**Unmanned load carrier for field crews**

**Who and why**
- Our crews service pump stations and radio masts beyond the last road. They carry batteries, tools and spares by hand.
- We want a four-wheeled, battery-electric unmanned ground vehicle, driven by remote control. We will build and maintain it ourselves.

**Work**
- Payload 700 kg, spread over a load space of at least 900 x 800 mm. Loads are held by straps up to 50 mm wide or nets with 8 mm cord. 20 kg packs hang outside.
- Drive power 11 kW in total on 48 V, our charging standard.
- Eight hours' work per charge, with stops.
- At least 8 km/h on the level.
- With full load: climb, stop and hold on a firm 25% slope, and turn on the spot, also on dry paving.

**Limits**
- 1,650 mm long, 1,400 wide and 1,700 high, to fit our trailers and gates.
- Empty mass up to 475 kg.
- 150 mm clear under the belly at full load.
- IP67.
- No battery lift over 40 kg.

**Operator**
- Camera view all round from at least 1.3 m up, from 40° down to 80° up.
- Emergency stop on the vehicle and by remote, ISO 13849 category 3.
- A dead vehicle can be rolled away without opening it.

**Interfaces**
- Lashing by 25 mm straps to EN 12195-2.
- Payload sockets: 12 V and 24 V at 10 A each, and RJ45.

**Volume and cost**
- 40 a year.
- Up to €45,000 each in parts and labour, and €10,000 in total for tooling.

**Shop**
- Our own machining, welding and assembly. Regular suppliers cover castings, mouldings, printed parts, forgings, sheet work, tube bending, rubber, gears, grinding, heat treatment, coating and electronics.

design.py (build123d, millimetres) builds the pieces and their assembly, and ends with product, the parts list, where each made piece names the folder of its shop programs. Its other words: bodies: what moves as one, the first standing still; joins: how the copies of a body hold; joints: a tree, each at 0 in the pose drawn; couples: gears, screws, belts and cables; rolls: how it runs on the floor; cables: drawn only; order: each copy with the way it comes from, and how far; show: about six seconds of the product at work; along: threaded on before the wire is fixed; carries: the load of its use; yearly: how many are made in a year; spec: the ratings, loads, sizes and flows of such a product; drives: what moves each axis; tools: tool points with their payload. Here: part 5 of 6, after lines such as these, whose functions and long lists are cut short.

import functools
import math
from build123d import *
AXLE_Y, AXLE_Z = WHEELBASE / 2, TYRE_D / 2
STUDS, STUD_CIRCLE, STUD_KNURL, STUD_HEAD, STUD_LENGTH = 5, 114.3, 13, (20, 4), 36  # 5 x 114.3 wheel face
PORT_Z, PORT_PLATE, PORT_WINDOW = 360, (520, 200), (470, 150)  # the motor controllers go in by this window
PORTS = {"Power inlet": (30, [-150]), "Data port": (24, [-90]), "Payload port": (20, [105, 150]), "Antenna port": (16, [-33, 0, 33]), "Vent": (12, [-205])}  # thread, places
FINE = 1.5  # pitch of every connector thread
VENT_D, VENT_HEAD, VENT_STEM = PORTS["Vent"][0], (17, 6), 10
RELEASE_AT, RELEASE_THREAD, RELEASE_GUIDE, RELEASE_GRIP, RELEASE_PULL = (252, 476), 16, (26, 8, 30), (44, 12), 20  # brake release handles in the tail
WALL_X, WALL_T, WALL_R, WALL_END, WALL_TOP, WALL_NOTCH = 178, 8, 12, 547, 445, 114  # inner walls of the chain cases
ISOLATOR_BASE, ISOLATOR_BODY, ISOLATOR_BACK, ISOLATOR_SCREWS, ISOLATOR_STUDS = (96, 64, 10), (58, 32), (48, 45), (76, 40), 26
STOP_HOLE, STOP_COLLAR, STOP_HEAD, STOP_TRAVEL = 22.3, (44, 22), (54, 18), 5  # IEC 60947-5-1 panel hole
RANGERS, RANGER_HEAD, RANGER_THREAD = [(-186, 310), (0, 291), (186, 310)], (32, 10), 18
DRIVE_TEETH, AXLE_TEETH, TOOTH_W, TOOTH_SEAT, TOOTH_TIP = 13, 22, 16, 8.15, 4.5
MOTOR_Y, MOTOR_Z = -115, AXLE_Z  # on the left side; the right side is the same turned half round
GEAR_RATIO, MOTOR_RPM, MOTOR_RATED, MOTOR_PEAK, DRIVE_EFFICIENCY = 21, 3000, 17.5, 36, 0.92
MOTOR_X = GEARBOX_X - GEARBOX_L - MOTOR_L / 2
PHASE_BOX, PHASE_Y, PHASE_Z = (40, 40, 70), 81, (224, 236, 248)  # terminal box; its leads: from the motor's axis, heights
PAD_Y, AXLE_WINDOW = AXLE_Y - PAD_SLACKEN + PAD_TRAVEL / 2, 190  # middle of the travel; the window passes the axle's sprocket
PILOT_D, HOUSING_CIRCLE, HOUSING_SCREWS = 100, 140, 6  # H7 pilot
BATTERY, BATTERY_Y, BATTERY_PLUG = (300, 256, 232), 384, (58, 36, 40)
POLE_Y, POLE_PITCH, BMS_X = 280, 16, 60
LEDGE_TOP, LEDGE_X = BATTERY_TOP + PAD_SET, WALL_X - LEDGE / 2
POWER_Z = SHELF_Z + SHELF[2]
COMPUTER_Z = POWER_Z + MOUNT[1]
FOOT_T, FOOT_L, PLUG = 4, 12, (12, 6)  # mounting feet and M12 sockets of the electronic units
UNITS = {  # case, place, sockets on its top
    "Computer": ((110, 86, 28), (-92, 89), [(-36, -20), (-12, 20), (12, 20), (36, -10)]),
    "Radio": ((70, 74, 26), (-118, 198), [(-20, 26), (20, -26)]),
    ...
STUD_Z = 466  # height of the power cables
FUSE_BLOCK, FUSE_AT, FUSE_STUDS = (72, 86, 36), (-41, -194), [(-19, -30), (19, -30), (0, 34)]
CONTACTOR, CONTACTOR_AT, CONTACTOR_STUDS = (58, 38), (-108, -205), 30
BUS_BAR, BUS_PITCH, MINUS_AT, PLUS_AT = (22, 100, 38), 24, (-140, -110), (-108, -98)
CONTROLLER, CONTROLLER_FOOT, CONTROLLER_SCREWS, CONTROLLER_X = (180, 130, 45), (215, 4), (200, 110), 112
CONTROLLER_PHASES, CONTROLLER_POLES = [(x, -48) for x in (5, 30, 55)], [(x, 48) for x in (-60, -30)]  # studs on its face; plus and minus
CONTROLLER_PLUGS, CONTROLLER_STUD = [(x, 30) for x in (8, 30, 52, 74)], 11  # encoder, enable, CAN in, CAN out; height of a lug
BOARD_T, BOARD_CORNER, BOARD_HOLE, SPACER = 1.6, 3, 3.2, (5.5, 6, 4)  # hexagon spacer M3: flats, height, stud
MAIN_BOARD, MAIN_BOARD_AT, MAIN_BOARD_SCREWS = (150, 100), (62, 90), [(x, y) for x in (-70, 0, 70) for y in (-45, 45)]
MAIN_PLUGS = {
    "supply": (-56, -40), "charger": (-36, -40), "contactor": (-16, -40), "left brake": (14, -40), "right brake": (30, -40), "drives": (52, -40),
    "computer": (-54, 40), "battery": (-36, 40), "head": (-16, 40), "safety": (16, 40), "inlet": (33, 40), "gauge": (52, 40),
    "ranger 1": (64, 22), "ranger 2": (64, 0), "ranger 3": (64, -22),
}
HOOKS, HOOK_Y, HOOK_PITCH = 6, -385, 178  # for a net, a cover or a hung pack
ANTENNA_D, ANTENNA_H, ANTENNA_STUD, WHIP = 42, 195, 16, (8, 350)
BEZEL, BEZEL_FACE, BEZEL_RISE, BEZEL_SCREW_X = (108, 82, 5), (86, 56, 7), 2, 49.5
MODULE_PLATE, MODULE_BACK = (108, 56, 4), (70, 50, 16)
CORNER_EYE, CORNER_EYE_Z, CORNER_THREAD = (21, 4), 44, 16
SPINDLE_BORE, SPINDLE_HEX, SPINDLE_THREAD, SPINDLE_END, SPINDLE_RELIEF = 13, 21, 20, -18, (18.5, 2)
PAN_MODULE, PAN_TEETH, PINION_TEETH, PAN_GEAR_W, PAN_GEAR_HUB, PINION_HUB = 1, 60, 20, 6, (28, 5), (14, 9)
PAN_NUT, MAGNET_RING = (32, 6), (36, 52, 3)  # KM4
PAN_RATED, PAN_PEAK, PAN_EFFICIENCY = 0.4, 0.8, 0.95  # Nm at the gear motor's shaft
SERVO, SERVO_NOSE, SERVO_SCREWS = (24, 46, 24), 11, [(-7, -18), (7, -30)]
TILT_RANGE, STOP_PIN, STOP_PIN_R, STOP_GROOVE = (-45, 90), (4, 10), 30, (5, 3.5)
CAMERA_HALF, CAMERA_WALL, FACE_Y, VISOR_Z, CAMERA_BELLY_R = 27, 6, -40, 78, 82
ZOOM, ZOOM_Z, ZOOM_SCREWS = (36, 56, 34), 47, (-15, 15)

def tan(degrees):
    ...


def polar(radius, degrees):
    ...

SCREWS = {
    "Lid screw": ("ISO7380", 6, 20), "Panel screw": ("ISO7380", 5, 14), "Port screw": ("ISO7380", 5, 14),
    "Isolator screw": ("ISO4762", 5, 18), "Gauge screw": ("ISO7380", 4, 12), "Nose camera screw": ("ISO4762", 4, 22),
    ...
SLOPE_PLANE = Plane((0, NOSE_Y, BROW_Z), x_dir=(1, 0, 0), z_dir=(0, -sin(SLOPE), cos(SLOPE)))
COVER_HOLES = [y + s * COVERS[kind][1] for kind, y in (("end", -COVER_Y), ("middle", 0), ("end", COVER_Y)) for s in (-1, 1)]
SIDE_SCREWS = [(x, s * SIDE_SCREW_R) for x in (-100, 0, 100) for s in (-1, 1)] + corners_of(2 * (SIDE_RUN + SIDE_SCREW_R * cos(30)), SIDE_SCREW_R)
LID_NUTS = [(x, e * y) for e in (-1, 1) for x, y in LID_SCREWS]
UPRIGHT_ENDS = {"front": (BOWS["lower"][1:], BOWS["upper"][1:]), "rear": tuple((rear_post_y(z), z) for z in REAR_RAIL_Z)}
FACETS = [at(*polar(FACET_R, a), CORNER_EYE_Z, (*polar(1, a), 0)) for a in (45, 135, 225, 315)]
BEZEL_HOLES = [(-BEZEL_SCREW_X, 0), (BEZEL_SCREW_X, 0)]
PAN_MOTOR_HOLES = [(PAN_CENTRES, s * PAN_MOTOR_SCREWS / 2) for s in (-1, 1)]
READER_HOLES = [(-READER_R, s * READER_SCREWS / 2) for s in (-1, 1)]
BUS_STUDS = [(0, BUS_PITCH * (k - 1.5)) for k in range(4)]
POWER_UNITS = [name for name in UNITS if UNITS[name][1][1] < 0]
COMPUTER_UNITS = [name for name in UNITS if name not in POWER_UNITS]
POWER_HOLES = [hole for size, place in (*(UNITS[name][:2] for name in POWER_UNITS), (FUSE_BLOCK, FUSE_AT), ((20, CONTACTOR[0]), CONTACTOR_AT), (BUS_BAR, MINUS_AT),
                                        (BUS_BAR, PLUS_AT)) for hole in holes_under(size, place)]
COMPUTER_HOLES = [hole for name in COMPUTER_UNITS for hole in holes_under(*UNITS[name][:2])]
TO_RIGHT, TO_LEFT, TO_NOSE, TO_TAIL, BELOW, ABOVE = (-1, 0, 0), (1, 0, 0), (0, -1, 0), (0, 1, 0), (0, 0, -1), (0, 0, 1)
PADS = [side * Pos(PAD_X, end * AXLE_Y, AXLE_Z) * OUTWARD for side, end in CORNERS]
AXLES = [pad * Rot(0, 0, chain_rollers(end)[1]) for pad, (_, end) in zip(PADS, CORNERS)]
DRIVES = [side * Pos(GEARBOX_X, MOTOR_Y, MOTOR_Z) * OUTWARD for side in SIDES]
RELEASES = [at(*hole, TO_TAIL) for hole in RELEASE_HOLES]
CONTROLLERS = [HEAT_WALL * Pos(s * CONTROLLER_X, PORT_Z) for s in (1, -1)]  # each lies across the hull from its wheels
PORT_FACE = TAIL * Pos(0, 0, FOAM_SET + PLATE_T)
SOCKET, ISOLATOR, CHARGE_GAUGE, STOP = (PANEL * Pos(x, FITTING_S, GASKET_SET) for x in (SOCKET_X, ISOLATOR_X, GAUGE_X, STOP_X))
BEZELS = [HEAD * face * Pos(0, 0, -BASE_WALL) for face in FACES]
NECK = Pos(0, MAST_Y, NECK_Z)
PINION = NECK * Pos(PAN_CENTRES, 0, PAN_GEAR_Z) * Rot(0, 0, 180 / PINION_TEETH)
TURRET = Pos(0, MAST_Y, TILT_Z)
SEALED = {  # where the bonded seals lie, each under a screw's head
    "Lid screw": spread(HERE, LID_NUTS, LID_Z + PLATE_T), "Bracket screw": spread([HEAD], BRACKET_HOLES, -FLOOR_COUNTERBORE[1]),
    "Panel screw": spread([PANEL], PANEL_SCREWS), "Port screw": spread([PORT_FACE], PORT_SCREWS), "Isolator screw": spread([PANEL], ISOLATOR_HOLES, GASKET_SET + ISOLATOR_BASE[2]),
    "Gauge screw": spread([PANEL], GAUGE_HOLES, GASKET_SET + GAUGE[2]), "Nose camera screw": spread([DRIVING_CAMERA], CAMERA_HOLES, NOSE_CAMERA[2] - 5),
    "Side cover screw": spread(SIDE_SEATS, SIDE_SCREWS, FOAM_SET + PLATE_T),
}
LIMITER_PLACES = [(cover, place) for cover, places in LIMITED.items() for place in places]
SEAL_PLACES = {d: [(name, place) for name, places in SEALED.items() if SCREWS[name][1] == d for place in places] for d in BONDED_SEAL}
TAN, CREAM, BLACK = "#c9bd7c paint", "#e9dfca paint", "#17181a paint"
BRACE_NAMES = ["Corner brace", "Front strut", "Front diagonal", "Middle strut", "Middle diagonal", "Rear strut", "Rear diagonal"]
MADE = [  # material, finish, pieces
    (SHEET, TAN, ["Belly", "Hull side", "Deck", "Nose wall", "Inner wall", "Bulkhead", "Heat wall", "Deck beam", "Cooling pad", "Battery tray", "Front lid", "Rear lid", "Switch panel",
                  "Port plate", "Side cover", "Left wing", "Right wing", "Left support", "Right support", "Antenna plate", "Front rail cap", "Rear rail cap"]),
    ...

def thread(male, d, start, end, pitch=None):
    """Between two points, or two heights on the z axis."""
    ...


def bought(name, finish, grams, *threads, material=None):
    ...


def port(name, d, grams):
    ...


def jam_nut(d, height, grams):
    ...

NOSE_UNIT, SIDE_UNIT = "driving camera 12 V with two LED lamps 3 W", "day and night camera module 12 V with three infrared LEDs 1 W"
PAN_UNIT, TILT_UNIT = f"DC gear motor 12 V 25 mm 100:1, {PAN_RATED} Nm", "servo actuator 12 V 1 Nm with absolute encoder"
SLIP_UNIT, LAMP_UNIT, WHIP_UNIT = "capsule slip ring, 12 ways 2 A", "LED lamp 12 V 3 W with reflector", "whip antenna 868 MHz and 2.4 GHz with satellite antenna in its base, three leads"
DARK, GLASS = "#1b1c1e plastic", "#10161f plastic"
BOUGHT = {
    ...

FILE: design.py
    "Power inlet": port("sealed and capped power inlet 48 V 30 A with pilot contact", PORTS["Power inlet"][0], 90), "Data port": port("sealed RJ45 socket", PORTS["Data port"][0], 50),
    "Payload port": port("sealed payload socket 10 A", PORTS["Payload port"][0], 35), "Antenna port": port("sealed antenna socket, type N", PORTS["Antenna port"][0], 30),
    "Vent": bought("membrane vent, with O-ring", "#3a3d33 paint", 8, thread(True, VENT_D, 0, -VENT_STEM, FINE)), "Head connector": port("sealed 12-pin connector 5 A", CORNER_THREAD, 25),
    "Antenna base": bought(WHIP_UNIT, TAN, 750, thread(True, ANTENNA_STUD, 0, -20, FINE)), "Antenna whip": bought(WHIP_UNIT, BLACK, 50), "Antenna nut": jam_nut(ANTENNA_STUD, 8, 18),
    "Guard plug": bought("ribbed tube plug 22", DARK, 3, material="LDPE"),
    "Side camera": bought(SIDE_UNIT, DARK, 80, *(thread(False, 3, (x, y, -BEZEL[2]), (x, y, -BEZEL[2] - MODULE_PLATE[2])) for x, y in BEZEL_HOLES)),
    "Infrared lenses": bought(SIDE_UNIT, "#c8ccd0 plastic", 3), "Side camera pane": bought(SIDE_UNIT, GLASS, 3),
    "Corner sensor": bought("infrared range sensor M16, 12 V, with O-ring", DARK, 20, thread(True, CORNER_THREAD, 0, -24, FINE)),
    "Pan bearing outer": {"bought": "BEARING 6805"}, "Pan bearing inner": {"bought": "BEARING 6805"}, "Tilt bearing outer": {"bought": "BEARING 6801"}, "Tilt bearing inner": {"bought": "BEARING 6801"},
    "Pan seal": bought("shaft seal 28 x 40 x 5 NBR", "black rubber", 5, material="rubber NBR"),
    "Pan locknut": bought("self-locking bearing locknut KM4, M20 x 1", "steel", 19, thread(False, SPINDLE_THREAD, 0, PAN_NUT[1], 1)),
    "Encoder ring": bought("magnetic encoder ring 36 x 52", "#3b3b3d plastic", 15),
    "Read head": bought("absolute encoder read head 5 V", DARK, 8, *(thread(False, 3, (0, y, 0), (0, y, 7)) for _, y in READER_HOLES)),
    "Pan motor": bought(PAN_UNIT, "zinc steel", 95, *(thread(False, 3, (0, y, 0), (0, y, -5)) for _, y in PAN_MOTOR_HOLES)), "Pan motor shaft": bought(PAN_UNIT, "steel", 4),
    "Slip ring stator": bought(SLIP_UNIT, DARK, 22), "Slip ring rotor": bought(SLIP_UNIT, DARK, 6),
    "Tilt servo": bought(TILT_UNIT, DARK, 60, *(thread(False, 3, (x, y, 0), (x, y, -6)) for x, y in SERVO_SCREWS)), "Tilt servo shaft": bought(TILT_UNIT, "steel", 6),
    "Zoom camera": bought("zoom camera block 10x, 12 V 3 W", DARK, 120,
                          *(thread(False, 3, (CAMERA_WALL - CAMERA_HALF, y, ZOOM_Z), (CAMERA_WALL - CAMERA_HALF + 8, y, ZOOM_Z)) for y in ZOOM_SCREWS)),
    "Rotor sleeve": bought("silicone sleeve 9 x 13 x 9", "black rubber", 1, material="silicone"), "Hollow dowel": bought("hollow dowel 12 x 9 x 14", "stainless steel", 5, material="stainless steel 304"),
    "Cable bush": bought("slit silicone cable bush 5 x 8 x 16", "black rubber", 0.6, material="silicone"),
    "Tilt seal": bought("shaft seal 14 x 21 x 3 NBR", "black rubber", 1, material="rubber NBR"),
    "Wave washer": {**bought("bearing preload washer 17 x 21, 20 N", "blackened steel", 0.2, material="spring steel"), "flexible": True},
    "Zoom pane": bought("coated glass window 38 x 40 x 2", GLASS, 8, material="glass"),
    "Lamp": bought(LAMP_UNIT, BLACK, 25), "Lamp reflector": bought(LAMP_UNIT, "chrome", 4),
}
PIECES = {**{name: {"folder": name.lower().replace(" ", "_"), "material": material, "finish": finish} for material, finish, names in MADE for name in names}, **BOUGHT}


def of(name, *numbers):
    return [f"{name}-{n}" for n in numbers]


def first(name, count):
    return of(name, *range(1, count + 1))


def lot(name, number, size):
    """The copies that belong to one of several like places."""
    return of(name, *range((number - 1) * size + 1, number * size + 1))


def each(number, *names):
    return [f"{name}-{number}" for name in names]


# ---------------------------------------------------------------- bodies and joints
CORNER_NAMES, SIDE_NAMES = ["left front", "left rear", "right rear", "right front"], ["left", "right"]
DRIVE_PARTS = ["Gearbox case", "Gearbox output", "Gearbox sun", "Motor stator", "Motor rotor", "Brake body", "Brake disc", "Motor encoder"]
BODIES = {
    "hull": ["Belly-1"],
    **{f"{corner} wheel": [*each(k, "Stub axle", "Axle locknut", "Axle sprocket", "End washer", "Axle screw", "Key", "Hub", "Hub washer", "Hub nut", "Hub cap", "Cap screw", "Rim", "Tyre"),
                           *lot("Bearing cone", k, 2), *lot("Wheel stud", k, STUDS), *lot("Wheel nut", k, STUDS)] for k, corner in enumerate(CORNER_NAMES, 1)},
    **{f"{side} sprocket shaft": [*each(k, "Gearbox output", "Twin sprocket", "Sprocket screw"), f"End washer-{4 + k}"] for k, side in enumerate(SIDE_NAMES, 1)},
    **{f"{side} rotor": each(k, "Motor rotor", "Gearbox sun", "Brake disc") for k, side in enumerate(SIDE_NAMES, 1)},
    "turret": [*each(1, "Turntable", "Pan spacer", "Pan gear", "Pan locknut", "Encoder ring", "Slip ring rotor", "Rotor sleeve", "Servo plate", "Idler plate", "Tilt servo", "Wave washer"),
               *(copy for k in (1, 2) for copy in each(k, "Pan bearing inner", "Cheek", "Plate O ring", "Hollow dowel", "Duct O ring", "Tilt bearing outer", "Tilt seal")),
               *first("Foot screw", 4), *first("Plate screw", 12), *first("Cheek screw", 4)],
    "pinion": each(1, "Pan pinion", "Pan motor shaft", "Set screw"),
    "camera": [*each(1, "Camera body", "Camera lid", "Camera O ring", "Stop pin", "Trunnion", "Hollow trunnion", "Cable bush", "Zoom camera", "Zoom pane", "Tilt servo shaft"), *first("Turret screw", 6),
               *first("Tilt bearing inner", 2), *first("Lamp", 2), *first("Lamp reflector", 2)],
    "stop button": ["Stop mushroom-1"],
    "isolator knob": ["Isolator knob-1"],
    **{f"{side} brake release": [f"Release handle-{k}"] for k, side in enumerate(SIDE_NAMES, 1)},
}


def hinge(name, place, axis, on="hull", moves=None, **more):
    return {"name": name, "type": "hinge", "on": on, "moves": moves or name, "at": list(place.position), "axis": list(axis), **more}


SLOPE_NORMAL = tuple(SLOPE_PLANE.z_dir)
JOINTS = [
    *(hinge(f"{corner} wheel", pad, TO_LEFT) for corner, pad in zip(CORNER_NAMES, PADS)),
    *(hinge(f"{side} {part}", drive, TO_LEFT) for side, drive in zip(SIDE_NAMES, DRIVES) for part in ("sprocket shaft", "rotor")),
    hinge("pan", NECK, ABOVE, moves="turret"),
    hinge("pinion", PINION, ABOVE),
    hinge("tilt", TURRET, TO_RIGHT, on="turret", moves="camera", range=list(TILT_RANGE)),
    {**hinge("stop button", STOP, SLOPE_NORMAL), "type": "slide", "range": [-STOP_TRAVEL, 0], "holds_by": ["Stop mushroom-1", "Stop switch-1"]},
    hinge("isolator knob", ISOLATOR, SLOPE_NORMAL, range=[0, 90], holds_by=["Isolator knob-1", "Isolator-1"]),
    *({**hinge(f"{side} brake release", place, TO_TAIL), "type": "slide", "range": [0, RELEASE_PULL], "holds_by": each(k, "Release handle", "Release guide")}
      for k, (side, place) in enumerate(zip(SIDE_NAMES, RELEASES), 1)),
]
COUPLES = [
    {"follows": "left sprocket shaft", "drive": "left front wheel", "between": ["Twin sprocket-1", "Axle sprocket-1"], "belt": "Short chain-1"},
    {"follows": "left rear wheel", "drive": "left sprocket shaft", "between": ["Axle sprocket-2", "Twin sprocket-1"], "belt": "Long chain-1"},
    {"follows": "right sprocket shaft", "drive": "right front wheel", "between": ["Twin sprocket-2", "Axle sprocket-4"], "belt": "Long chain-2"},
    {"follows": "right rear wheel", "drive": "right sprocket shaft", "between": ["Axle sprocket-3", "Twin sprocket-2"], "belt": "Short chain-2"},
    *({"follows": f"{side} rotor", "drive": f"{side} sprocket shaft", "ratio": GEAR_RATIO, "between": each(k, "Gearbox sun", "Gearbox output"), "unit": True}
      for k, side in enumerate(SIDE_NAMES, 1)),
    {"follows": "pinion", "drive": "pan", "ratio": -PAN_TEETH / PINION_TEETH, "between": ["Pan pinion-1", "Pan gear-1"]},
]
REDUCTION, PAN_GAIN = GEAR_RATIO * AXLE_TEETH / DRIVE_TEETH, PAN_EFFICIENCY * PAN_TEETH / PINION_TEETH
MOTORS = [  # a wheel drive is listed at the front wheel, but its torque is that of both chained wheels of its side
    *({"joint": f"{side} front wheel", "by": each(k, "Motor stator", "Motor rotor"), "rated": round(MOTOR_RATED * REDUCTION * DRIVE_EFFICIENCY),
       "peak": round(MOTOR_PEAK * REDUCTION * DRIVE_EFFICIENCY), "speed": round(6 * MOTOR_RPM / REDUCTION), "brake": True} for k, side in enumerate(SIDE_NAMES, 1)),
    {"joint": "pan", "by": ["Pan motor-1", "Pan motor shaft-1"], "rated": round(PAN_RATED * PAN_GAIN, 1), "peak": round(PAN_PEAK * PAN_GAIN, 1), "speed": 60},
    {"joint": "tilt", "by": ["Tilt servo-1", "Tilt servo shaft-1"], "rated": 1, "peak": 2, "speed": 60},
]


# ---------------------------------------------------------------- joins
def joined(kind, these, those):
    """Every one of these to every one of those."""
    return [[a, b, kind] for a in these for b in those]


def paired(kind, these, those):
    return [[a, b, kind] for a, b in zip(these, those)]


HULL_SIDES, INNER_WALLS, CORNER_POSTS, TOP_RAILS, BASE_RAILS = (first(name, 2) for name in ("Hull side", "Inner wall", "Corner post", "Top rail", "Base rail"))
JAMBS, FRONT_RAILS = ["Left jamb-1", "Right jamb-1"], ["Lower front rail-1", "Upper front rail-1"]
JOINS = [
    *joined("weld", ["Belly-1", "Deck-1", "Sill-1", "Nose wall-1", "Heat wall-1"], HULL_SIDES),
    *joined("weld", ["Deck-1", "Sill-1", "Heat wall-1", *INNER_WALLS, *first("Bulkhead", 2), *first("Cooling pad", 2), *first("Battery tray", 2)], ["Belly-1"]),
    *joined("weld", [*JAMBS, "Nose wall-1"], ["Sill-1"]), ["Nose wall-1", "Deck-1", "weld"], *joined("weld", first("Bulkhead", 2), INNER_WALLS),
    *(join for these in (JAMBS, INNER_WALLS, first("Guard boss", 2), of("Tensioner bracket", 1, 3), of("Tensioner bracket", 2, 4)) for join in paired("weld", these, HULL_SIDES)),
    *(join for these in (first("Motor seat", 2), of("Ledge", 2, 1), of("Ledge", 3, 4)) for join in paired("weld", these, INNER_WALLS)),
    *(join for k, lid in enumerate(("Front lid-1", "Rear lid-1"), 1) for join in (
        *joined("weld", lot("Tray boss", k, 4), [f"Inner wall-{k}"]), *joined("weld", lot("Grip cup", k, 2), [lid]), *joined("press", lot("Pad stud", k, 8), [f"Hull side-{k}"]))),
    *paired("glue", first("Gap pad", 2), first("Cooling pad", 2)),
    *joined("weld", ["Deck beam-1"], [*INNER_WALLS, "Deck-1"]), *joined("press", first("Lid nut", len(LID_NUTS)), ["Deck-1"]),  # clinched
    *joined("weld", [*first("Guard bracket", 2), *first("Guard gusset", 2)], ["Guard bar-1"]), *paired("weld", first("Guard gusset", 2), first("Guard bracket", 2)),
    *joined("press", first("Guard plug", 2), ["Guard bar-1"]), *(join for k in (1, 2) for join in joined("glue", lot("Tray pad", k, 4), [f"Battery tray-{k}"])),
    *(join for k in range(1, 5) for join in (
        *joined("press", [*lot("Bearing cup", k, 2), f"Axle seal-{k}"], [f"Bearing housing-{k}"]), *joined("press", lot("Bearing cone", k, 2), [f"Stub axle-{k}"]),
        *joined("press", lot("Wheel stud", k, STUDS), [f"Hub-{k}"]), [f"Access plug-{k}", "Neck-1", "press"], [f"Clamp pad-{k}", f"Clamp bar-{k}", "glue"])),
    *paired("weld", ["Left wing-1", "Right wing-1"], BASE_RAILS), *paired("weld", TOP_RAILS, CORNER_POSTS),
    *(join for cap, tubes in (("Front rail cap", CORNER_POSTS), ("Rear rail cap", TOP_RAILS)) for those in (BASE_RAILS, tubes) for join in paired("weld", first(cap, 2), those)),
    *(join for name in BRACE_NAMES for rails in (TOP_RAILS, CORNER_POSTS if name == BRACE_NAMES[0] else BASE_RAILS) for join in paired("weld", first(name, 2), rails)),
    *(join for k in (1, 2) for join in joined("weld", lot("Hook", k, HOOKS), [f"Top rail-{k}"])),
    *joined("weld", FRONT_RAILS, [*CORNER_POSTS, *first("Front upright", 2)]), *joined("weld", first("Rear rail", 2), [*TOP_RAILS, *first("Rear upright", 2)]),
    *joined("weld", of("Leg", 1, 2), ["Lower front rail-1"]), *joined("weld", of("Leg", 3, 4), ["Rear rail-1", "Tail rail-1"]),

    *paired("weld", first("Left support", 2), of("Leg", 1, 3)), *paired("weld", first("Right support", 2), of("Leg", 2, 4)), ["Antenna plate-1", "Top rail-2", "weld"],
    # Bezels and side cameras are screwed on, in a bed of silicone that seals them and can be parted again
    *joined("glue", first("Camera bezel", 4), ["Sensor housing-1"]), *paired("glue", first("Side camera", 4), first("Camera bezel", 4)),
    *joined("press", [*first("Pan bearing outer", 2), "Pan seal-1", *first("Dowel", 2)], ["Neck-1"]), ["Encoder ring-1", "Pan gear-1", "glue"],
    *joined("press", [*first("Pan bearing inner", 2), *first("Hollow dowel", 2), "Rotor sleeve-1"], ["Turntable-1"]), ["Rotor sleeve-1", "Slip ring rotor-1", "press"],
    *paired("press", ["Tilt bearing outer-1", *first("Tilt seal", 2)], ["Servo plate-1", "Servo plate-1", "Idler plate-1"]),
    # The tilt journals are wetted with a medium anaerobic retaining compound, which can be parted; the wave washer holds both inner rings on their shoulders while it cures
    *paired("glue", first("Tilt bearing inner", 2), ["Trunnion-1", "Hollow trunnion-1"]), ["Trunnion-1", "Camera lid-1", "press"],
    ["Cable bush-1", "Hollow trunnion-1", "press"], *joined("press", ["Hollow trunnion-1", "Stop pin-1"], ["Camera body-1"]), *joined("glue", ["Zoom pane-1", *first("Lamp", 2)], ["Camera body-1"]),
]


# ---------------------------------------------------------------- order of assembly
def put(copies, way=None, travel=400, **more):
    step = {"put": [copies] if isinstance(copies, str) else list(copies), **more}
    return {**step, "from": list(way), "travel": travel} if way else step


def along(copies, *moves):
    return put(copies, path=[list(move) for move in moves])


def group(name, *steps):
    return {"group": name, "steps": list(steps)}


def back(way):
    return tuple(-c for c in way)


def both_ways(name, count, travel=200):
    """So many copies from the left, and as many from the right."""
    return [put(lot(name, k, count), way, travel) for k, way in ((1, TO_LEFT), (2, TO_RIGHT))]


def seals_under(screw):
    d = SCREWS[screw][1]
    return [f"Bonded seal M{d}-{k}" for k, (name, _) in enumerate(SEAL_PLACES[d], 1) if name == screw]


def sealed_screws(screw, way, travel=400, part=slice(None)):
    return [put(seals_under(screw)[part], way, travel), put(first(screw, len(SEALED[screw]))[part], way, travel)]


def limiters(cover):
    return [f"Limiter ring-{k}" for k, (name, _) in enumerate(LIMITER_PLACES, 1) if name == cover]


LIFT = (0, 0, 500)


def hull_steps():
    sides = [group(f"{side} side", put(f"Hull side-{k}"), put(lot("Pad stud", k, 8), back(out), 70), put(lot("Tensioner bracket", k, 2), out, 40))
             for k, (side, out) in enumerate(zip(SIDE_NAMES, (TO_LEFT, TO_RIGHT)), 1)]
    return [
        *sides, put("Belly-1"), put("@left side", TO_LEFT, 200), put("@right side", TO_RIGHT, 200), put(INNER_WALLS, ABOVE, 500), put(first("Motor seat", 2), ABOVE),
        put([*first("Bulkhead", 2), "Deck beam-1", "Heat wall-1"], ABOVE, 500), put([*first("Cooling pad", 2), *first("Battery tray", 2)], ABOVE, 500),
        put([*first("Ledge", 4), *first("Tray boss", 8), *first("Guard boss", 2)], ABOVE), put("Sill-1", ABOVE, 450), put("Nose wall-1", ABOVE), put(JAMBS, ABOVE),
        group("deck", put("Deck-1"), put(first("Lid nut", len(LID_NUTS)), BELOW, 200)), put("@deck", ABOVE)]


def drive_steps(k):
    """The drive unit is lowered onto the fresh gap filler; its sprocket goes on through the window in the hull side."""
    s, name = 3 - 2 * k, SIDE_NAMES[k - 1]
    out = (s, 0, 0)
    return [
        put(f"Gap pad-{k}", in_place="poured"), group(f"{name} drive", put(each(k, *DRIVE_PARTS))), along(f"@{name} drive", (0, 0, 3), (-6 * s, 0, 0), (0, 0, 155), (-12 * s, 0, 0), LIFT),
        *(along(lot("Gearbox screw", 2 * k - 1 + n, 2), (-40 * s, 0, 0), (0, s * (12 * n - 6), 0), LIFT) for n in (0, 1)),
        put(f"Twin sprocket-{k}", out, 150), put(f"End washer-{4 + k}", out, 100), put(f"Sprocket screw-{k}", out, 120)]


def corner_steps(k):
    """One corner's axle is built on the bench with its pad and sprocket, and goes onto the studs from outside."""
    s, y, name = (1 if k < 3 else -1), (-1, 1, 1, -1)[k - 1], CORNER_NAMES[k - 1]
    out, inner, outer = (s, 0, 0), 2 * k - 1, 2 * k
    return [
        group(f"{name} cartridge", put(f"Bearing housing-{k}"), put(each(inner, "Bearing cup", "Bearing cone"), back(out), 60),
              put(each(outer, "Bearing cup", "Bearing cone"), out, 60), put(f"Stub axle-{k}", out, 260), put(f"Axle seal-{k}", out, 130),
              put(f"Axle locknut-{k}", back(out), 100), put(f"Housing O ring-{k}", back(out), 100), put(f"Axle pad-{k}", back(out), 120),
              put(lot("Housing screw", k, HOUSING_SCREWS), out, 260), put(f"Pad O ring-{k}", back(out), 100), put(f"Axle sprocket-{k}", back(out), 60),
              put(f"End washer-{k}", back(out), 20), put(f"Axle screw-{k}", back(out), 40)),
        along(f"@{name} cartridge", (0, y * (PAD_Y - AXLE_Y), 0), (150 * s, 0, 0)), put(lot("Pad washer", k, 4), out, 260), put(lot("Pad nut", k, 4), out, 260),
        along(f"Tensioner screw-{k}", (0, -50 * y, 0), (100 * s, 0, 0))]


def chain_steps(k):
    """The chains are closed through the side window, the short one with its clip inward and the long one with its clip outward.

    Then each jack screw slides its axle out until the chain sags 5, and the pad's nuts are tightened.
    """
    s, name, count = 3 - 2 * k, SIDE_NAMES[k - 1], len(SIDE_SCREWS)
    out = (s, 0, 0)
    return [
        put(f"Short chain-{k}", in_place="threaded"), put(f"Long chain-{k}", in_place="threaded"),
        *(along(f"End chain cover-{2 * k - 1 + n}", (0, 0, 20), (-60 * s, 0, 0), (0, s * (1 - 2 * n) * 110, 0), LIFT) for n in (0, 1)),
        along(f"Middle chain cover-{k}", (0, 0, 20), (-60 * s, 0, 0), (0, 200, 0), LIFT), put(lot("Cover screw", k, len(COVER_HOLES)), ABOVE),
        put(f"Side gasket-{k}", out, 60), put(limiters(name), out, 60), put(f"Side cover-{k}", out, 60), *sealed_screws("Side cover screw", out, 60, slice((k - 1) * count, k * count))]


def electric_steps():
    trays = [("power tray", ["Fuse block-1", "Contactor-1", *first("Bus bar", 2), *each(1, *POWER_UNITS)], range(1, len(POWER_HOLES) + 1)),
             ("computer tray", each(1, *COMPUTER_UNITS), range(len(POWER_HOLES) + 1, len(POWER_HOLES + COMPUTER_HOLES) + 1))]
    power, computer = ([put(f"{name.capitalize()}-1"), put(units, ABOVE, 80), put(of("Unit screw", *screws), ABOVE, 80)] for name, units, screws in trays)
    return [
        put([*first("Range sensor", len(RANGERS)), "Camera gasket-1"], TO_NOSE, 80), put([*each(1, "Driving camera", "Driving lens"), *first("Driving lamp", 2)], TO_NOSE, 80),
        *sealed_screws("Nose camera screw", TO_NOSE, 80),
        group("switch panel", put("Switch panel-1"), put(each(1, "Socket gasket", "Isolator gasket", "Gauge gasket", "Stop gasket"), SLOPE_NORMAL, 100),
              put(each(1, "Charge socket", "Charge gauge"), SLOPE_NORMAL, 100), put(each(1, "Isolator", "Isolator knob", "Isolator O ring"), SLOPE_NORMAL, 140),
              put(each(1, "Stop switch", "Stop mushroom"), SLOPE_NORMAL, 100), put(each(1, "Socket nut", "Stop nut"), back(SLOPE_NORMAL), 100),
              *sealed_screws("Isolator screw", SLOPE_NORMAL, 100), *sealed_screws("Gauge screw", SLOPE_NORMAL, 100)),
        put("Panel gasket-1", SLOPE_NORMAL), put(limiters("panel"), SLOPE_NORMAL), put("@switch panel", SLOPE_NORMAL), *sealed_screws("Panel screw", SLOPE_NORMAL),
        *(put(each(k, "Release guide", "Release handle"), TO_TAIL, 60) for k in (1, 2)),
        *(along(f"Release nut-{k}", (0, -35, 0), (50 * s, 0, 0), (0, 0, PORT_Z - RELEASE_AT[1]), (0, 150, 0)) for k, s in ((1, 1), (2, -1))),
        put(first("Motor controller", 2), TO_TAIL, 180), put(first("Controller screw", 8), TO_TAIL, 180),
        group("port plate", put("Port plate-1"), put([copy for name, (_, places) in PORTS.items() for copy in first(name, len(places))], TO_TAIL, 60)),
        put("Port gasket-1", TO_TAIL, 60), put(limiters("port"), TO_TAIL, 60), put("@port plate", TO_TAIL, 60), *sealed_screws("Port screw", TO_TAIL, 60),
        put("Head connector-1", ABOVE), group("power tray", *power), put("@power tray", ABOVE),
        group("computer tray", *computer, put(first("Board spacer", 6), ABOVE, 80), put("Vehicle board-1", ABOVE, 80), put(first("Board screw", 6), ABOVE, 80)),
        put("@computer tray", ABOVE), put(first("Tray screw", 8), ABOVE), put(first("Tray pad", 8), ABOVE, 500)]


def through_basket(copies):
    """Small parts of both lids; those of the front lid come in from behind the mast."""
    half = len(copies) // 2
    return [along(copies[:half], (0, 0, 100), (0, 120, 0), (0, 0, 600)), put(copies[half:], ABOVE, 700)]


def battery_steps():
    """Packs and lids go in last, through the basket, as they come out for service."""
    return [
        put("Battery-2", ABOVE, 950), along("Battery-1", (0, 0, 280), (0, 30, 0), (0, 0, 40), (0, 70, 0), (0, 0, 630)),
        *(step for k in range(1, 5) for step in (group(f"battery clamp {k}", put(f"Clamp bar-{k}"), put(f"Clamp pad-{k}", BELOW, 20)),
                                                 along(f"@battery clamp {k}", (0, 0, 100), (0, 100, 0) if k < 3 else (0, -100, 0), (0, 0, 600)))),
        put(first("Clamp bar screw", 8), ABOVE, 150), *(put(f"Lid gasket-{k}", ABOVE, 100) for k in (1, 2)), *through_basket(limiters("lid")),
        *(group(f"{end} lid", put(f"{end.capitalize()} lid-1"), put(lot("Grip cup", k, 2), BELOW, 40)) for k, end in enumerate(("front", "rear"), 1)),
        put("@rear lid", ABOVE, 650), along("@front lid", (0, 0, 50), (0, 150, 0), (0, 0, 600)),
        *through_basket(seals_under("Lid screw")), *through_basket(first("Lid screw", len(LID_NUTS)))]


def guard_steps():
    return [
        put(first("Lug", 2), TO_NOSE, 60), put(first("Lug screw", 4), TO_NOSE, 60),
        group("guard", put("Guard bar-1"), *both_ways("Guard bracket", 1), put(first("Guard gusset", 2), BELOW, 250), *both_ways("Guard plug", 1)),
        put("@guard", TO_NOSE, 250), *both_ways("Guard screw", 2), *(along(lot("Guard shim", k, 2), (0, 0, -30), (0, -150, 0)) for k in (1, 2))]


def basket_steps():
    frames = [group(f"{side} frame", put(f"{side.capitalize()} wing-1"), put(f"Base rail-{k}", ABOVE, 60), put(each(k, "Front rail cap", "Rear rail cap"), ABOVE, 60),
                    put(f"Corner post-{k}", ABOVE, 60), put(f"Top rail-{k}", ABOVE, 450),
                    put(each(k, *BRACE_NAMES), (3 - 2 * k, 0, 0), 60), put(lot("Hook", k, HOOKS), (3 - 2 * k, 0, 0), 60)) for k, side in enumerate(SIDE_NAMES, 1)]
    ends = []
    for k, (which, rails) in enumerate((("front", FRONT_RAILS), ("rear", first("Rear rail", 2))), 1):
        (y0, z0), (y1, z1) = UPRIGHT_ENDS[which]
        up = tuple(Vector(0, y1 - y0, z1 - z0).normalized())
        ends.append(group(f"{which} end", put(rails[0]), put(first(f"{which.capitalize()} upright", 2), up, 60), put(rails[1], up, 60), put(lot("Leg", k, 2), BELOW, 60),
                          *[put("Tail rail-1", BELOW, 150)] * (which == "rear"), put(each(k, "Left support", "Right support"), BELOW, 120)))
    return [
        *frames, *ends,
        group("basket", put("@left frame"), put("@front end", TO_RIGHT, 300), put("@rear end", TO_RIGHT, 300), put("@right frame", TO_RIGHT, 400),
              put("Antenna plate-1", TO_RIGHT, 60)),
        put("@basket", ABOVE, 200),  # before it is coated, it is clamped here and drilled through the holes in the hull sides
        *(along(lot("Support bolt", k, 4), (-120 * s, 0, 0), (0, 0, 650)) for k, s in ((1, 1), (2, -1))),
        *(along(lot("Wing bolt", k, 4), (-120 * s, 0, 0), (0, 30, 0), (0, 0, 550)) for k, s in ((1, 1), (2, -1))),
        *(along(lot("Wing shim", k, 4), (0, -20, 0), (0, 0, -32), (-100 * s, 0, 0)) for k, s in ((1, 1), (2, -1))),
        *(along(lot("Support shim", k, 4), (0, -30, 0), (-100 * s, 0, 0)) for k, s in ((1, 1), (2, -1))),
        *both_ways("Support nut", 4, 300), *both_ways("Wing locknut", 4, 300),
        put(each(1, "Antenna base", "Antenna whip"), ABOVE), put("Antenna nut-1", BELOW, 100)]


def wheel_steps(k):
    out, name = ((1 if k < 3 else -1), 0, 0), CORNER_NAMES[k - 1]
    return [group(f"{name} hub", put(f"Hub-{k}"), put(lot("Wheel stud", k, STUDS), back(out), 100)), put(f"Key-{k}", Plane(AXLES[k - 1]).x_dir, 60),
            put(f"@{name} hub", out, 150), put(f"Hub washer-{k}", out, 150), put(f"Hub nut-{k}", out, 150), put(f"Hub cap-{k}", out, 150),
            put(f"Cap screw-{k}", out, 150), put(each(k, "Rim", "Tyre"), out, 300), put(lot("Wheel nut", k, STUDS), out, 150)]


def head_steps():
    cameras = []
    for k, bezel in enumerate(BEZELS, 1):
        out = Plane(bezel).z_dir
        moves = (tuple(out * -40), (0, 0, -120))
        cameras += [along(f"Camera bezel-{k}", *moves), along(each(k, "Side camera", "Infrared lenses", "Side camera pane"), *moves), put(lot("Bezel screw", k, 2), out, 40),
                    put(f"Corner sensor-{k}", Plane(FACETS[k - 1]).z_dir, 60)]
    return [
        group("camera", put("Camera body-1"), put(["Hollow trunnion-1", "Stop pin-1"], TO_RIGHT, 30), put("Zoom camera-1", TO_LEFT, 60), put(of("Turret screw", 5, 6), TO_RIGHT, 30),
              put("Cable bush-1", TO_RIGHT, 30), put("Zoom pane-1", TO_NOSE, 60), *(put(each(k, "Lamp", "Lamp reflector"), TO_NOSE, 60) for k in (1, 2)), put("Camera O ring-1", TO_LEFT, 30),
              put("Camera lid-1", TO_LEFT, 30), put([*first("Turret screw", 4), "Trunnion-1"], TO_LEFT, 30)),
        group("servo plate", put("Servo plate-1"), put(each(1, "Tilt bearing outer", "Tilt bearing inner"), TO_RIGHT, 30), put("Tilt seal-1", TO_RIGHT, 30),
              put(each(1, "Tilt servo", "Tilt servo shaft"), TO_LEFT, 30), put(of("Plate screw", 11, 12), TO_RIGHT, 30), put("Plate O ring-1", TO_LEFT, 30)),
        group("idler plate", put("Idler plate-1"), put("Wave washer-1", TO_LEFT, 30), put(each(2, "Tilt bearing outer", "Tilt bearing inner"), TO_LEFT, 30),
              put("Tilt seal-2", TO_LEFT, 30), put("Plate O ring-2", TO_RIGHT, 30)),
        *(group(f"{side} cheek", put(f"Cheek-{k}"), put(plate, back(out), 60), put([*lot("Plate screw", k, 5), f"Duct O ring-{k}"], back(out), 30), put(lot("Cheek screw", k, 2), out, 40))
          for k, (side, plate, out) in enumerate((("left", "@servo plate", TO_LEFT), ("right", "@idler plate", TO_RIGHT)), 1)),
        group("turntable", put("Turntable-1"), *both_ways("Hollow dowel", 1, 60), put("Rotor sleeve-1", BELOW, 30)),
        group("neck", put("Neck-1"), put(each(1, "Pan bearing outer", "Pan bearing inner"), BELOW, 40), put("Pan spacer-1", ABOVE, 50),
              put(each(2, "Pan bearing outer", "Pan bearing inner"), ABOVE, 40), put("Pan seal-1", ABOVE, 30), put(first("Dowel", 2), BELOW, 30)),
        group("pan drive", put("Drive plate-1"), put(each(1, "Pan motor", "Pan motor shaft"), BELOW, 40), put(first("Pan motor screw", 2), ABOVE, 40), put("Pan pinion-1", ABOVE, 40),
              put("Set screw-1", (*polar(1, 180 / PINION_TEETH), 0), 30), put(each(1, "Slip ring stator", "Slip ring rotor"), BELOW, 80), put("Read head-1", ABOVE, 40),
              put([*first("Slip ring screw", 2), *first("Reader screw", 2)], BELOW, 70)),
        group("sensor housing", put("Sensor housing-1"), *cameras, put("Neck O ring-1", ABOVE, 20)),
        group("head floor", put("Head floor-1"), put([*first("Head bracket", 2), "Head connector-2", "Vent-2"], BELOW, 100), *sealed_screws("Bracket screw", ABOVE, 40),
              put(["Floor O ring-1", *of("Board spacer", 7, 8, 9, 10)], ABOVE, 40), put("Head board-1", ABOVE, 40), put(of("Board screw", 7, 8, 9, 10), ABOVE, 40)),
        # The slip ring's leads are drawn up the spindle and out of the hollow dowels; each is plugged to its cheek's lead before that cheek is pushed home.
        group("head", put("@neck"), put("@turntable", ABOVE, 80), put("Pan gear-1", BELOW, 40), put(each(1, "Encoder ring", "Pan locknut"), BELOW, 40), put(first("Pillar", 3), BELOW, 40),
              put("@pan drive", BELOW, 60), put(first("Pillar screw", 3), BELOW, 70), put("@left cheek", TO_LEFT, 60), put(of("Foot screw", 3, 4), BELOW, 130),
              put("@camera", TO_RIGHT, 80), put("@right cheek", TO_RIGHT, 60), put(of("Foot screw", 1, 2), BELOW, 130), put(first("Access plug", 4), BELOW, 120),
              put("@sensor housing", BELOW, 120), put(first("Neck screw", 4), BELOW, 120),
              put("@head floor", BELOW, 60), put(first("Base screw", 4), BELOW, 100), put(first("Mast post", 2), BELOW, 80),
              *both_ways("Bracket bolt", 2, 70), along(of("Bracket nut", 1, 2), (-30, 0, 0), (0, -150, 0)), along(of("Bracket nut", 3, 4), (30, 0, 0), (0, -150, 0))),
        put([*first("Lower clamp", 2), *first("Upper clamp", 2)], TO_NOSE, 250), put("@head", TO_NOSE, 300), along(first("Clamp cap", 4), (0, 200, 0), LIFT),
        put([*first("Lower clamp bolt", 4), *first("Upper clamp bolt", 4)], TO_NOSE, 300)]


ORDER = [
    *hull_steps(), *drive_steps(1), *drive_steps(2), *(step for k in range(1, 5) for step in corner_steps(k)), put(first("Rubber mount", 4), ABOVE),
    *chain_steps(1), *chain_steps(2), *electric_steps(), *guard_steps(), *basket_steps(), *(step for k in range(1, 5) for step in wheel_steps(k)), *head_steps(), *battery_steps()]

# ---------------------------------------------------------------- harness
# 48 V, limited to 250 A, which is both motors' rated power: two packs, a 150 A fuse each (25 mm2), isolator and contactor (50 mm2), bus bars, two motor controllers (25 mm2).
#   Each controller feeds its motor by three 25 mm2 phases (orange; 120 A rated, 250 A for seconds) and reads its encoder, winding sensor and the switch of the
#   brake's hand release by one lead; CAN joins both to the vehicle board. A fuse box on the isolator's side of the contactor guards the 4 mm2 branches: 5, 10 and 10 A to
#   the converters, 30 A to the charge socket, and 30 A to the power inlet, whose diode keeps its pins dead. The pilot contacts of both tell the board to hold the contactor open.
# 24 V, 8 A, from the control converter, for the vehicle board alone (4.4 A): three range sensors, charge display, stop receiver, safety relay and head (1.5 A).
#   The stop button and the remote stop each reach the safety relay by two channels. It takes the enable from both controllers, and the supply from the contactor coil
#   (0.1 A) and both brake coils (1.2 A each), which the board switches and clamps at 33 V, so that they drop fast. It latches until the remote's start key is pressed
#   and the contactor's mirror contact has closed. The board reads the packs' protection boards by CAN, and sends their charge to the display.
# 24 V, 10 A, from its own converter, through an electronic fuse to a payload port.
# 12 V, 20 A, from its converter: through an electronic fuse of 10 A to a payload port; computer with the navigation unit; and network switch, which feeds the radio
#   and the driving camera by their data leads.
# 12 V, 2 A, from the head board: pan motor (bridge on that board), pan encoder, four side cameras, four corner sensors and, through the slip ring and two plugs
#   in the cheeks, tilt servo, zoom camera and lamps. Video returns to the switch by the head cable.
# Cables pass the packs in lanes over the chain covers and on the floor, so that a pack lifts out once its own plugs are pulled.
RED, BLUE, ORANGE, GREY, SHEATH = "#b3261e plastic", "#2a4f9b plastic", "#e0701a plastic", "#6d7075 plastic", "black rubber"
MAIN_D, POWER_D, WIRE_D, LEAD_D, BUNDLE_D, FINE_D = 12, 9, 4, 4.5, 3.5, 2.5
DEEP_Z, HOP_Z, LOW_Z, HIGH_Z = 454, 477, 480, 485  # levels at which cables cross
LANE_X, RISER_Y, TAIL_RISER_Y, CHANNEL_Y = 190, -534, 656, 18
BOWDEN_R = 50  # bends of the brake release cables, wide enough for the wire to slide in its conduit


def cable(d, finish, *corners, bodies=None, radius=None):
    """Straight runs between the corners, bent at this radius or a little over three diameters; bodies says which body carries each run."""
    points = [Vector(c) for c in corners]
    ways = [(b - a).normalized() for a, b in zip(points, points[1:])]
    cuts = [0, *((radius or 3.3 * d) * tan(a.get_angle(b) / 2) for a, b in zip(ways, ways[1:])), 0]
    through = []
    for k, way in enumerate(ways):
        start, end = points[k] + way * cuts[k], points[k + 1] - way * cuts[k + 1]
        for p in (start, end) if (end - start).dot(way) > 1 else ((start + end) / 2,):
            through.append([bodies[k] if bodies else "hull", [round(c, 1) for c in p], [round(c, 3) for c in way]])
    return {"d": d, "finish": finish, "through": [stop for k, stop in enumerate(through) if stop not in through[:k]]}


def spot(place, x=0, y=0, z=0):
    return tuple((place * Pos(x, y, z)).position)


def arch(start, end, z, *via):
    """Up from one socket, level through these places, and down to another."""
    return [start, *((x, y, z) for x, y in (start[:2], *via, end[:2])), end]


def socket_of(name, number):
    size, (x, y), sockets = UNITS[name]
    return x + sockets[number][0], y + sockets[number][1], (POWER_Z if y < 0 else COMPUTER_Z) + size[2] + PLUG[1]


def main_plug(name):
    return spot(Pos(*MAIN_BOARD_AT, COMPUTER_Z + SPACER[1] + BOARD_T), *MAIN_PLUGS[name])


def stud_of(place, offset, z=STUD_Z):
    return place[0] + offset[0], place[1] + offset[1], z


def lane(number, side=1, pitch=5):
    return side * (LANE_X + pitch * number)


def from_nose(points, x, end, z, riser=RISER_Y):
    """From a fitting in the nose, up before the pack, and along a lane to a socket."""
    foot = min(abs(points[-1][0]), LEDGE_X - 8) * math.copysign(1, points[-1][0]), riser
    return [*points, (*foot, points[-1][2]), (*foot, LOW_Z), (x, riser, LOW_Z), (x, -480, z), (x, end[1], z), (*end[:2], z), end]


def to_tail(start, x, z, *points):
    """From a socket, along a lane, and down these points in the tail."""
    return [start, (*start[:2], z), (x, start[1], z), (x, points[0][1], z), (*points[0][:2], z), *points]


def to_port(start, x, z, name, number=0, shift=0):
    across = PORTS[name][1][number] + shift
    return to_tail(start, x, z, (across, TAIL_RISER_Y + shift, PORT_Z), spot(PORT_FACE, across, 0, -12))


def controller_plug(k, number, out=15):
    return [spot(CONTROLLERS[k], *CONTROLLER_PLUGS[number], CONTROLLER[2] + PLUG[1] + z) for z in (out, 0)]


def power_cables():
    fuse, minus, plus = ([stud_of(place, s) for s in studs] for place, studs in ((FUSE_AT, FUSE_STUDS), (MINUS_AT, BUS_STUDS), (PLUS_AT, BUS_STUDS)))
    line, load = (stud_of(CONTACTOR_AT, (0, s * CONTACTOR_STUDS / 2)) for s in (-1, 1))
    pole = {(end, s): (-BATTERY_PLUG[0] / 2, end * (POLE_Y + s * POLE_PITCH / 2), STUD_Z) for end in (-1, 1) for s in (-1, 1)}
    mains = [(load, plus[0])]
    for k, (s, stud) in enumerate(((-1, line), (1, fuse[2]))):
        (x, y, z), along_x = spot(ISOLATOR, s * ISOLATOR_STUDS / 2, 0, -ISOLATOR_BACK[1] - 12), lane(k + 1, -1, 13)
        riser = RISER_Y + 7 * s
        mains.append(((x, y, z), (x, riser, z), (x, riser, STUD_Z), (along_x, riser, STUD_Z), (along_x, stud[1], STUD_Z), *[(-120, stud[1], HOP_Z + 2)] * k, stud))
    runs = [(RED, pole[-1, -1], (fuse[0][0], *pole[-1, -1][1:]), fuse[0]),
            (SHEATH, pole[-1, 1], (-170, pole[-1, 1][1], HOP_Z), (-170, -200, HOP_Z), minus[0]),
            (SHEATH, pole[1, -1], (lane(0, -1), *pole[1, -1][1:]), (lane(0, -1), *minus[3][1:]), minus[3]),
            (RED, pole[1, 1], (lane(2, -1), *pole[1, 1][1:]), (lane(2, -1), -10, HOP_Z), (fuse[1][0], -10, HOP_Z), (fuse[1][0], -180, HOP_Z), fuse[1])]
    for n, (finish, stud, k, number) in enumerate(((RED, plus[2], 0, 0), (SHEATH, minus[2], 0, 1), (RED, plus[1], 1, 0), (SHEATH, minus[1], 1, 1))):
        x, y, z = spot(CONTROLLERS[k], *CONTROLLER_POLES[number], CONTROLLER[2] + CONTROLLER_STUD)
        along_x, turn = lane(n + 2, -1, 10), y + 10 * (n - 1)
        runs.append((finish, stud, (along_x, *stud[1:]), (along_x, turn, STUD_Z), (x, turn, STUD_Z), (x, y, z)))
    for k, (s, along_x) in enumerate(((1, WALL_X - 6), (-1, WALL_X - 16))):
        for z, phase in zip(PHASE_Z, CONTROLLER_PHASES[::s]):
            x, y, end = s * MOTOR_X + PHASE_BOX[2] / 2, s * (MOTOR_Y + PHASE_Y), spot(CONTROLLERS[k], *phase, CONTROLLER[2] + CONTROLLER_STUD)
            turn = end[1] - 12 * (1 - k)
            runs.append((ORANGE, (x, y, z), *[(x + 40, y, z), (x + 100, y + 24, z)] * (1 - k), (along_x, y + 24 * (1 - k), z), (along_x, turn, z), (end[0], turn, z), end))
    branch, earths = [socket_of("Branch fuses", k) for k in range(6)], [(x, y, STUD_Z + 5) for x, y, _ in minus]
    wires = [(RED, *arch((*line[:2], STUD_Z + 5), branch[0], HIGH_Z)), (RED, *arch(branch[4], socket_of("Inlet diode", 0), LOW_Z)),
             (RED, *to_port(socket_of("Inlet diode", 1), lane(4, -1), HIGH_Z, "Power inlet", shift=-3)), (SHEATH, *to_port(earths[0], lane(3, -1), HIGH_Z, "Power inlet", shift=3))]
    for k, name in enumerate(("Control converter", "Converter 12 V", "Converter 24 V"), 1):
        wires += [(RED, *arch(branch[k], socket_of(name, 0), LOW_Z)), (SHEATH, *arch(earths[k], socket_of(name, 0), HIGH_Z))]
    for finish, s, end in ((RED, 1, branch[5]), (SHEATH, -1, earths[1])):
        wires.append((finish, *from_nose([spot(SOCKET, 5 * s, 0, z) for z in (-28, -60)], lane(7 + s, -1), end, HIGH_Z, RISER_Y + 3 * s)))
    return [cable(MAIN_D, RED, *run) for run in mains] + [cable(POWER_D, *run) for run in runs] + [cable(WIRE_D, *wire) for wire in wires]
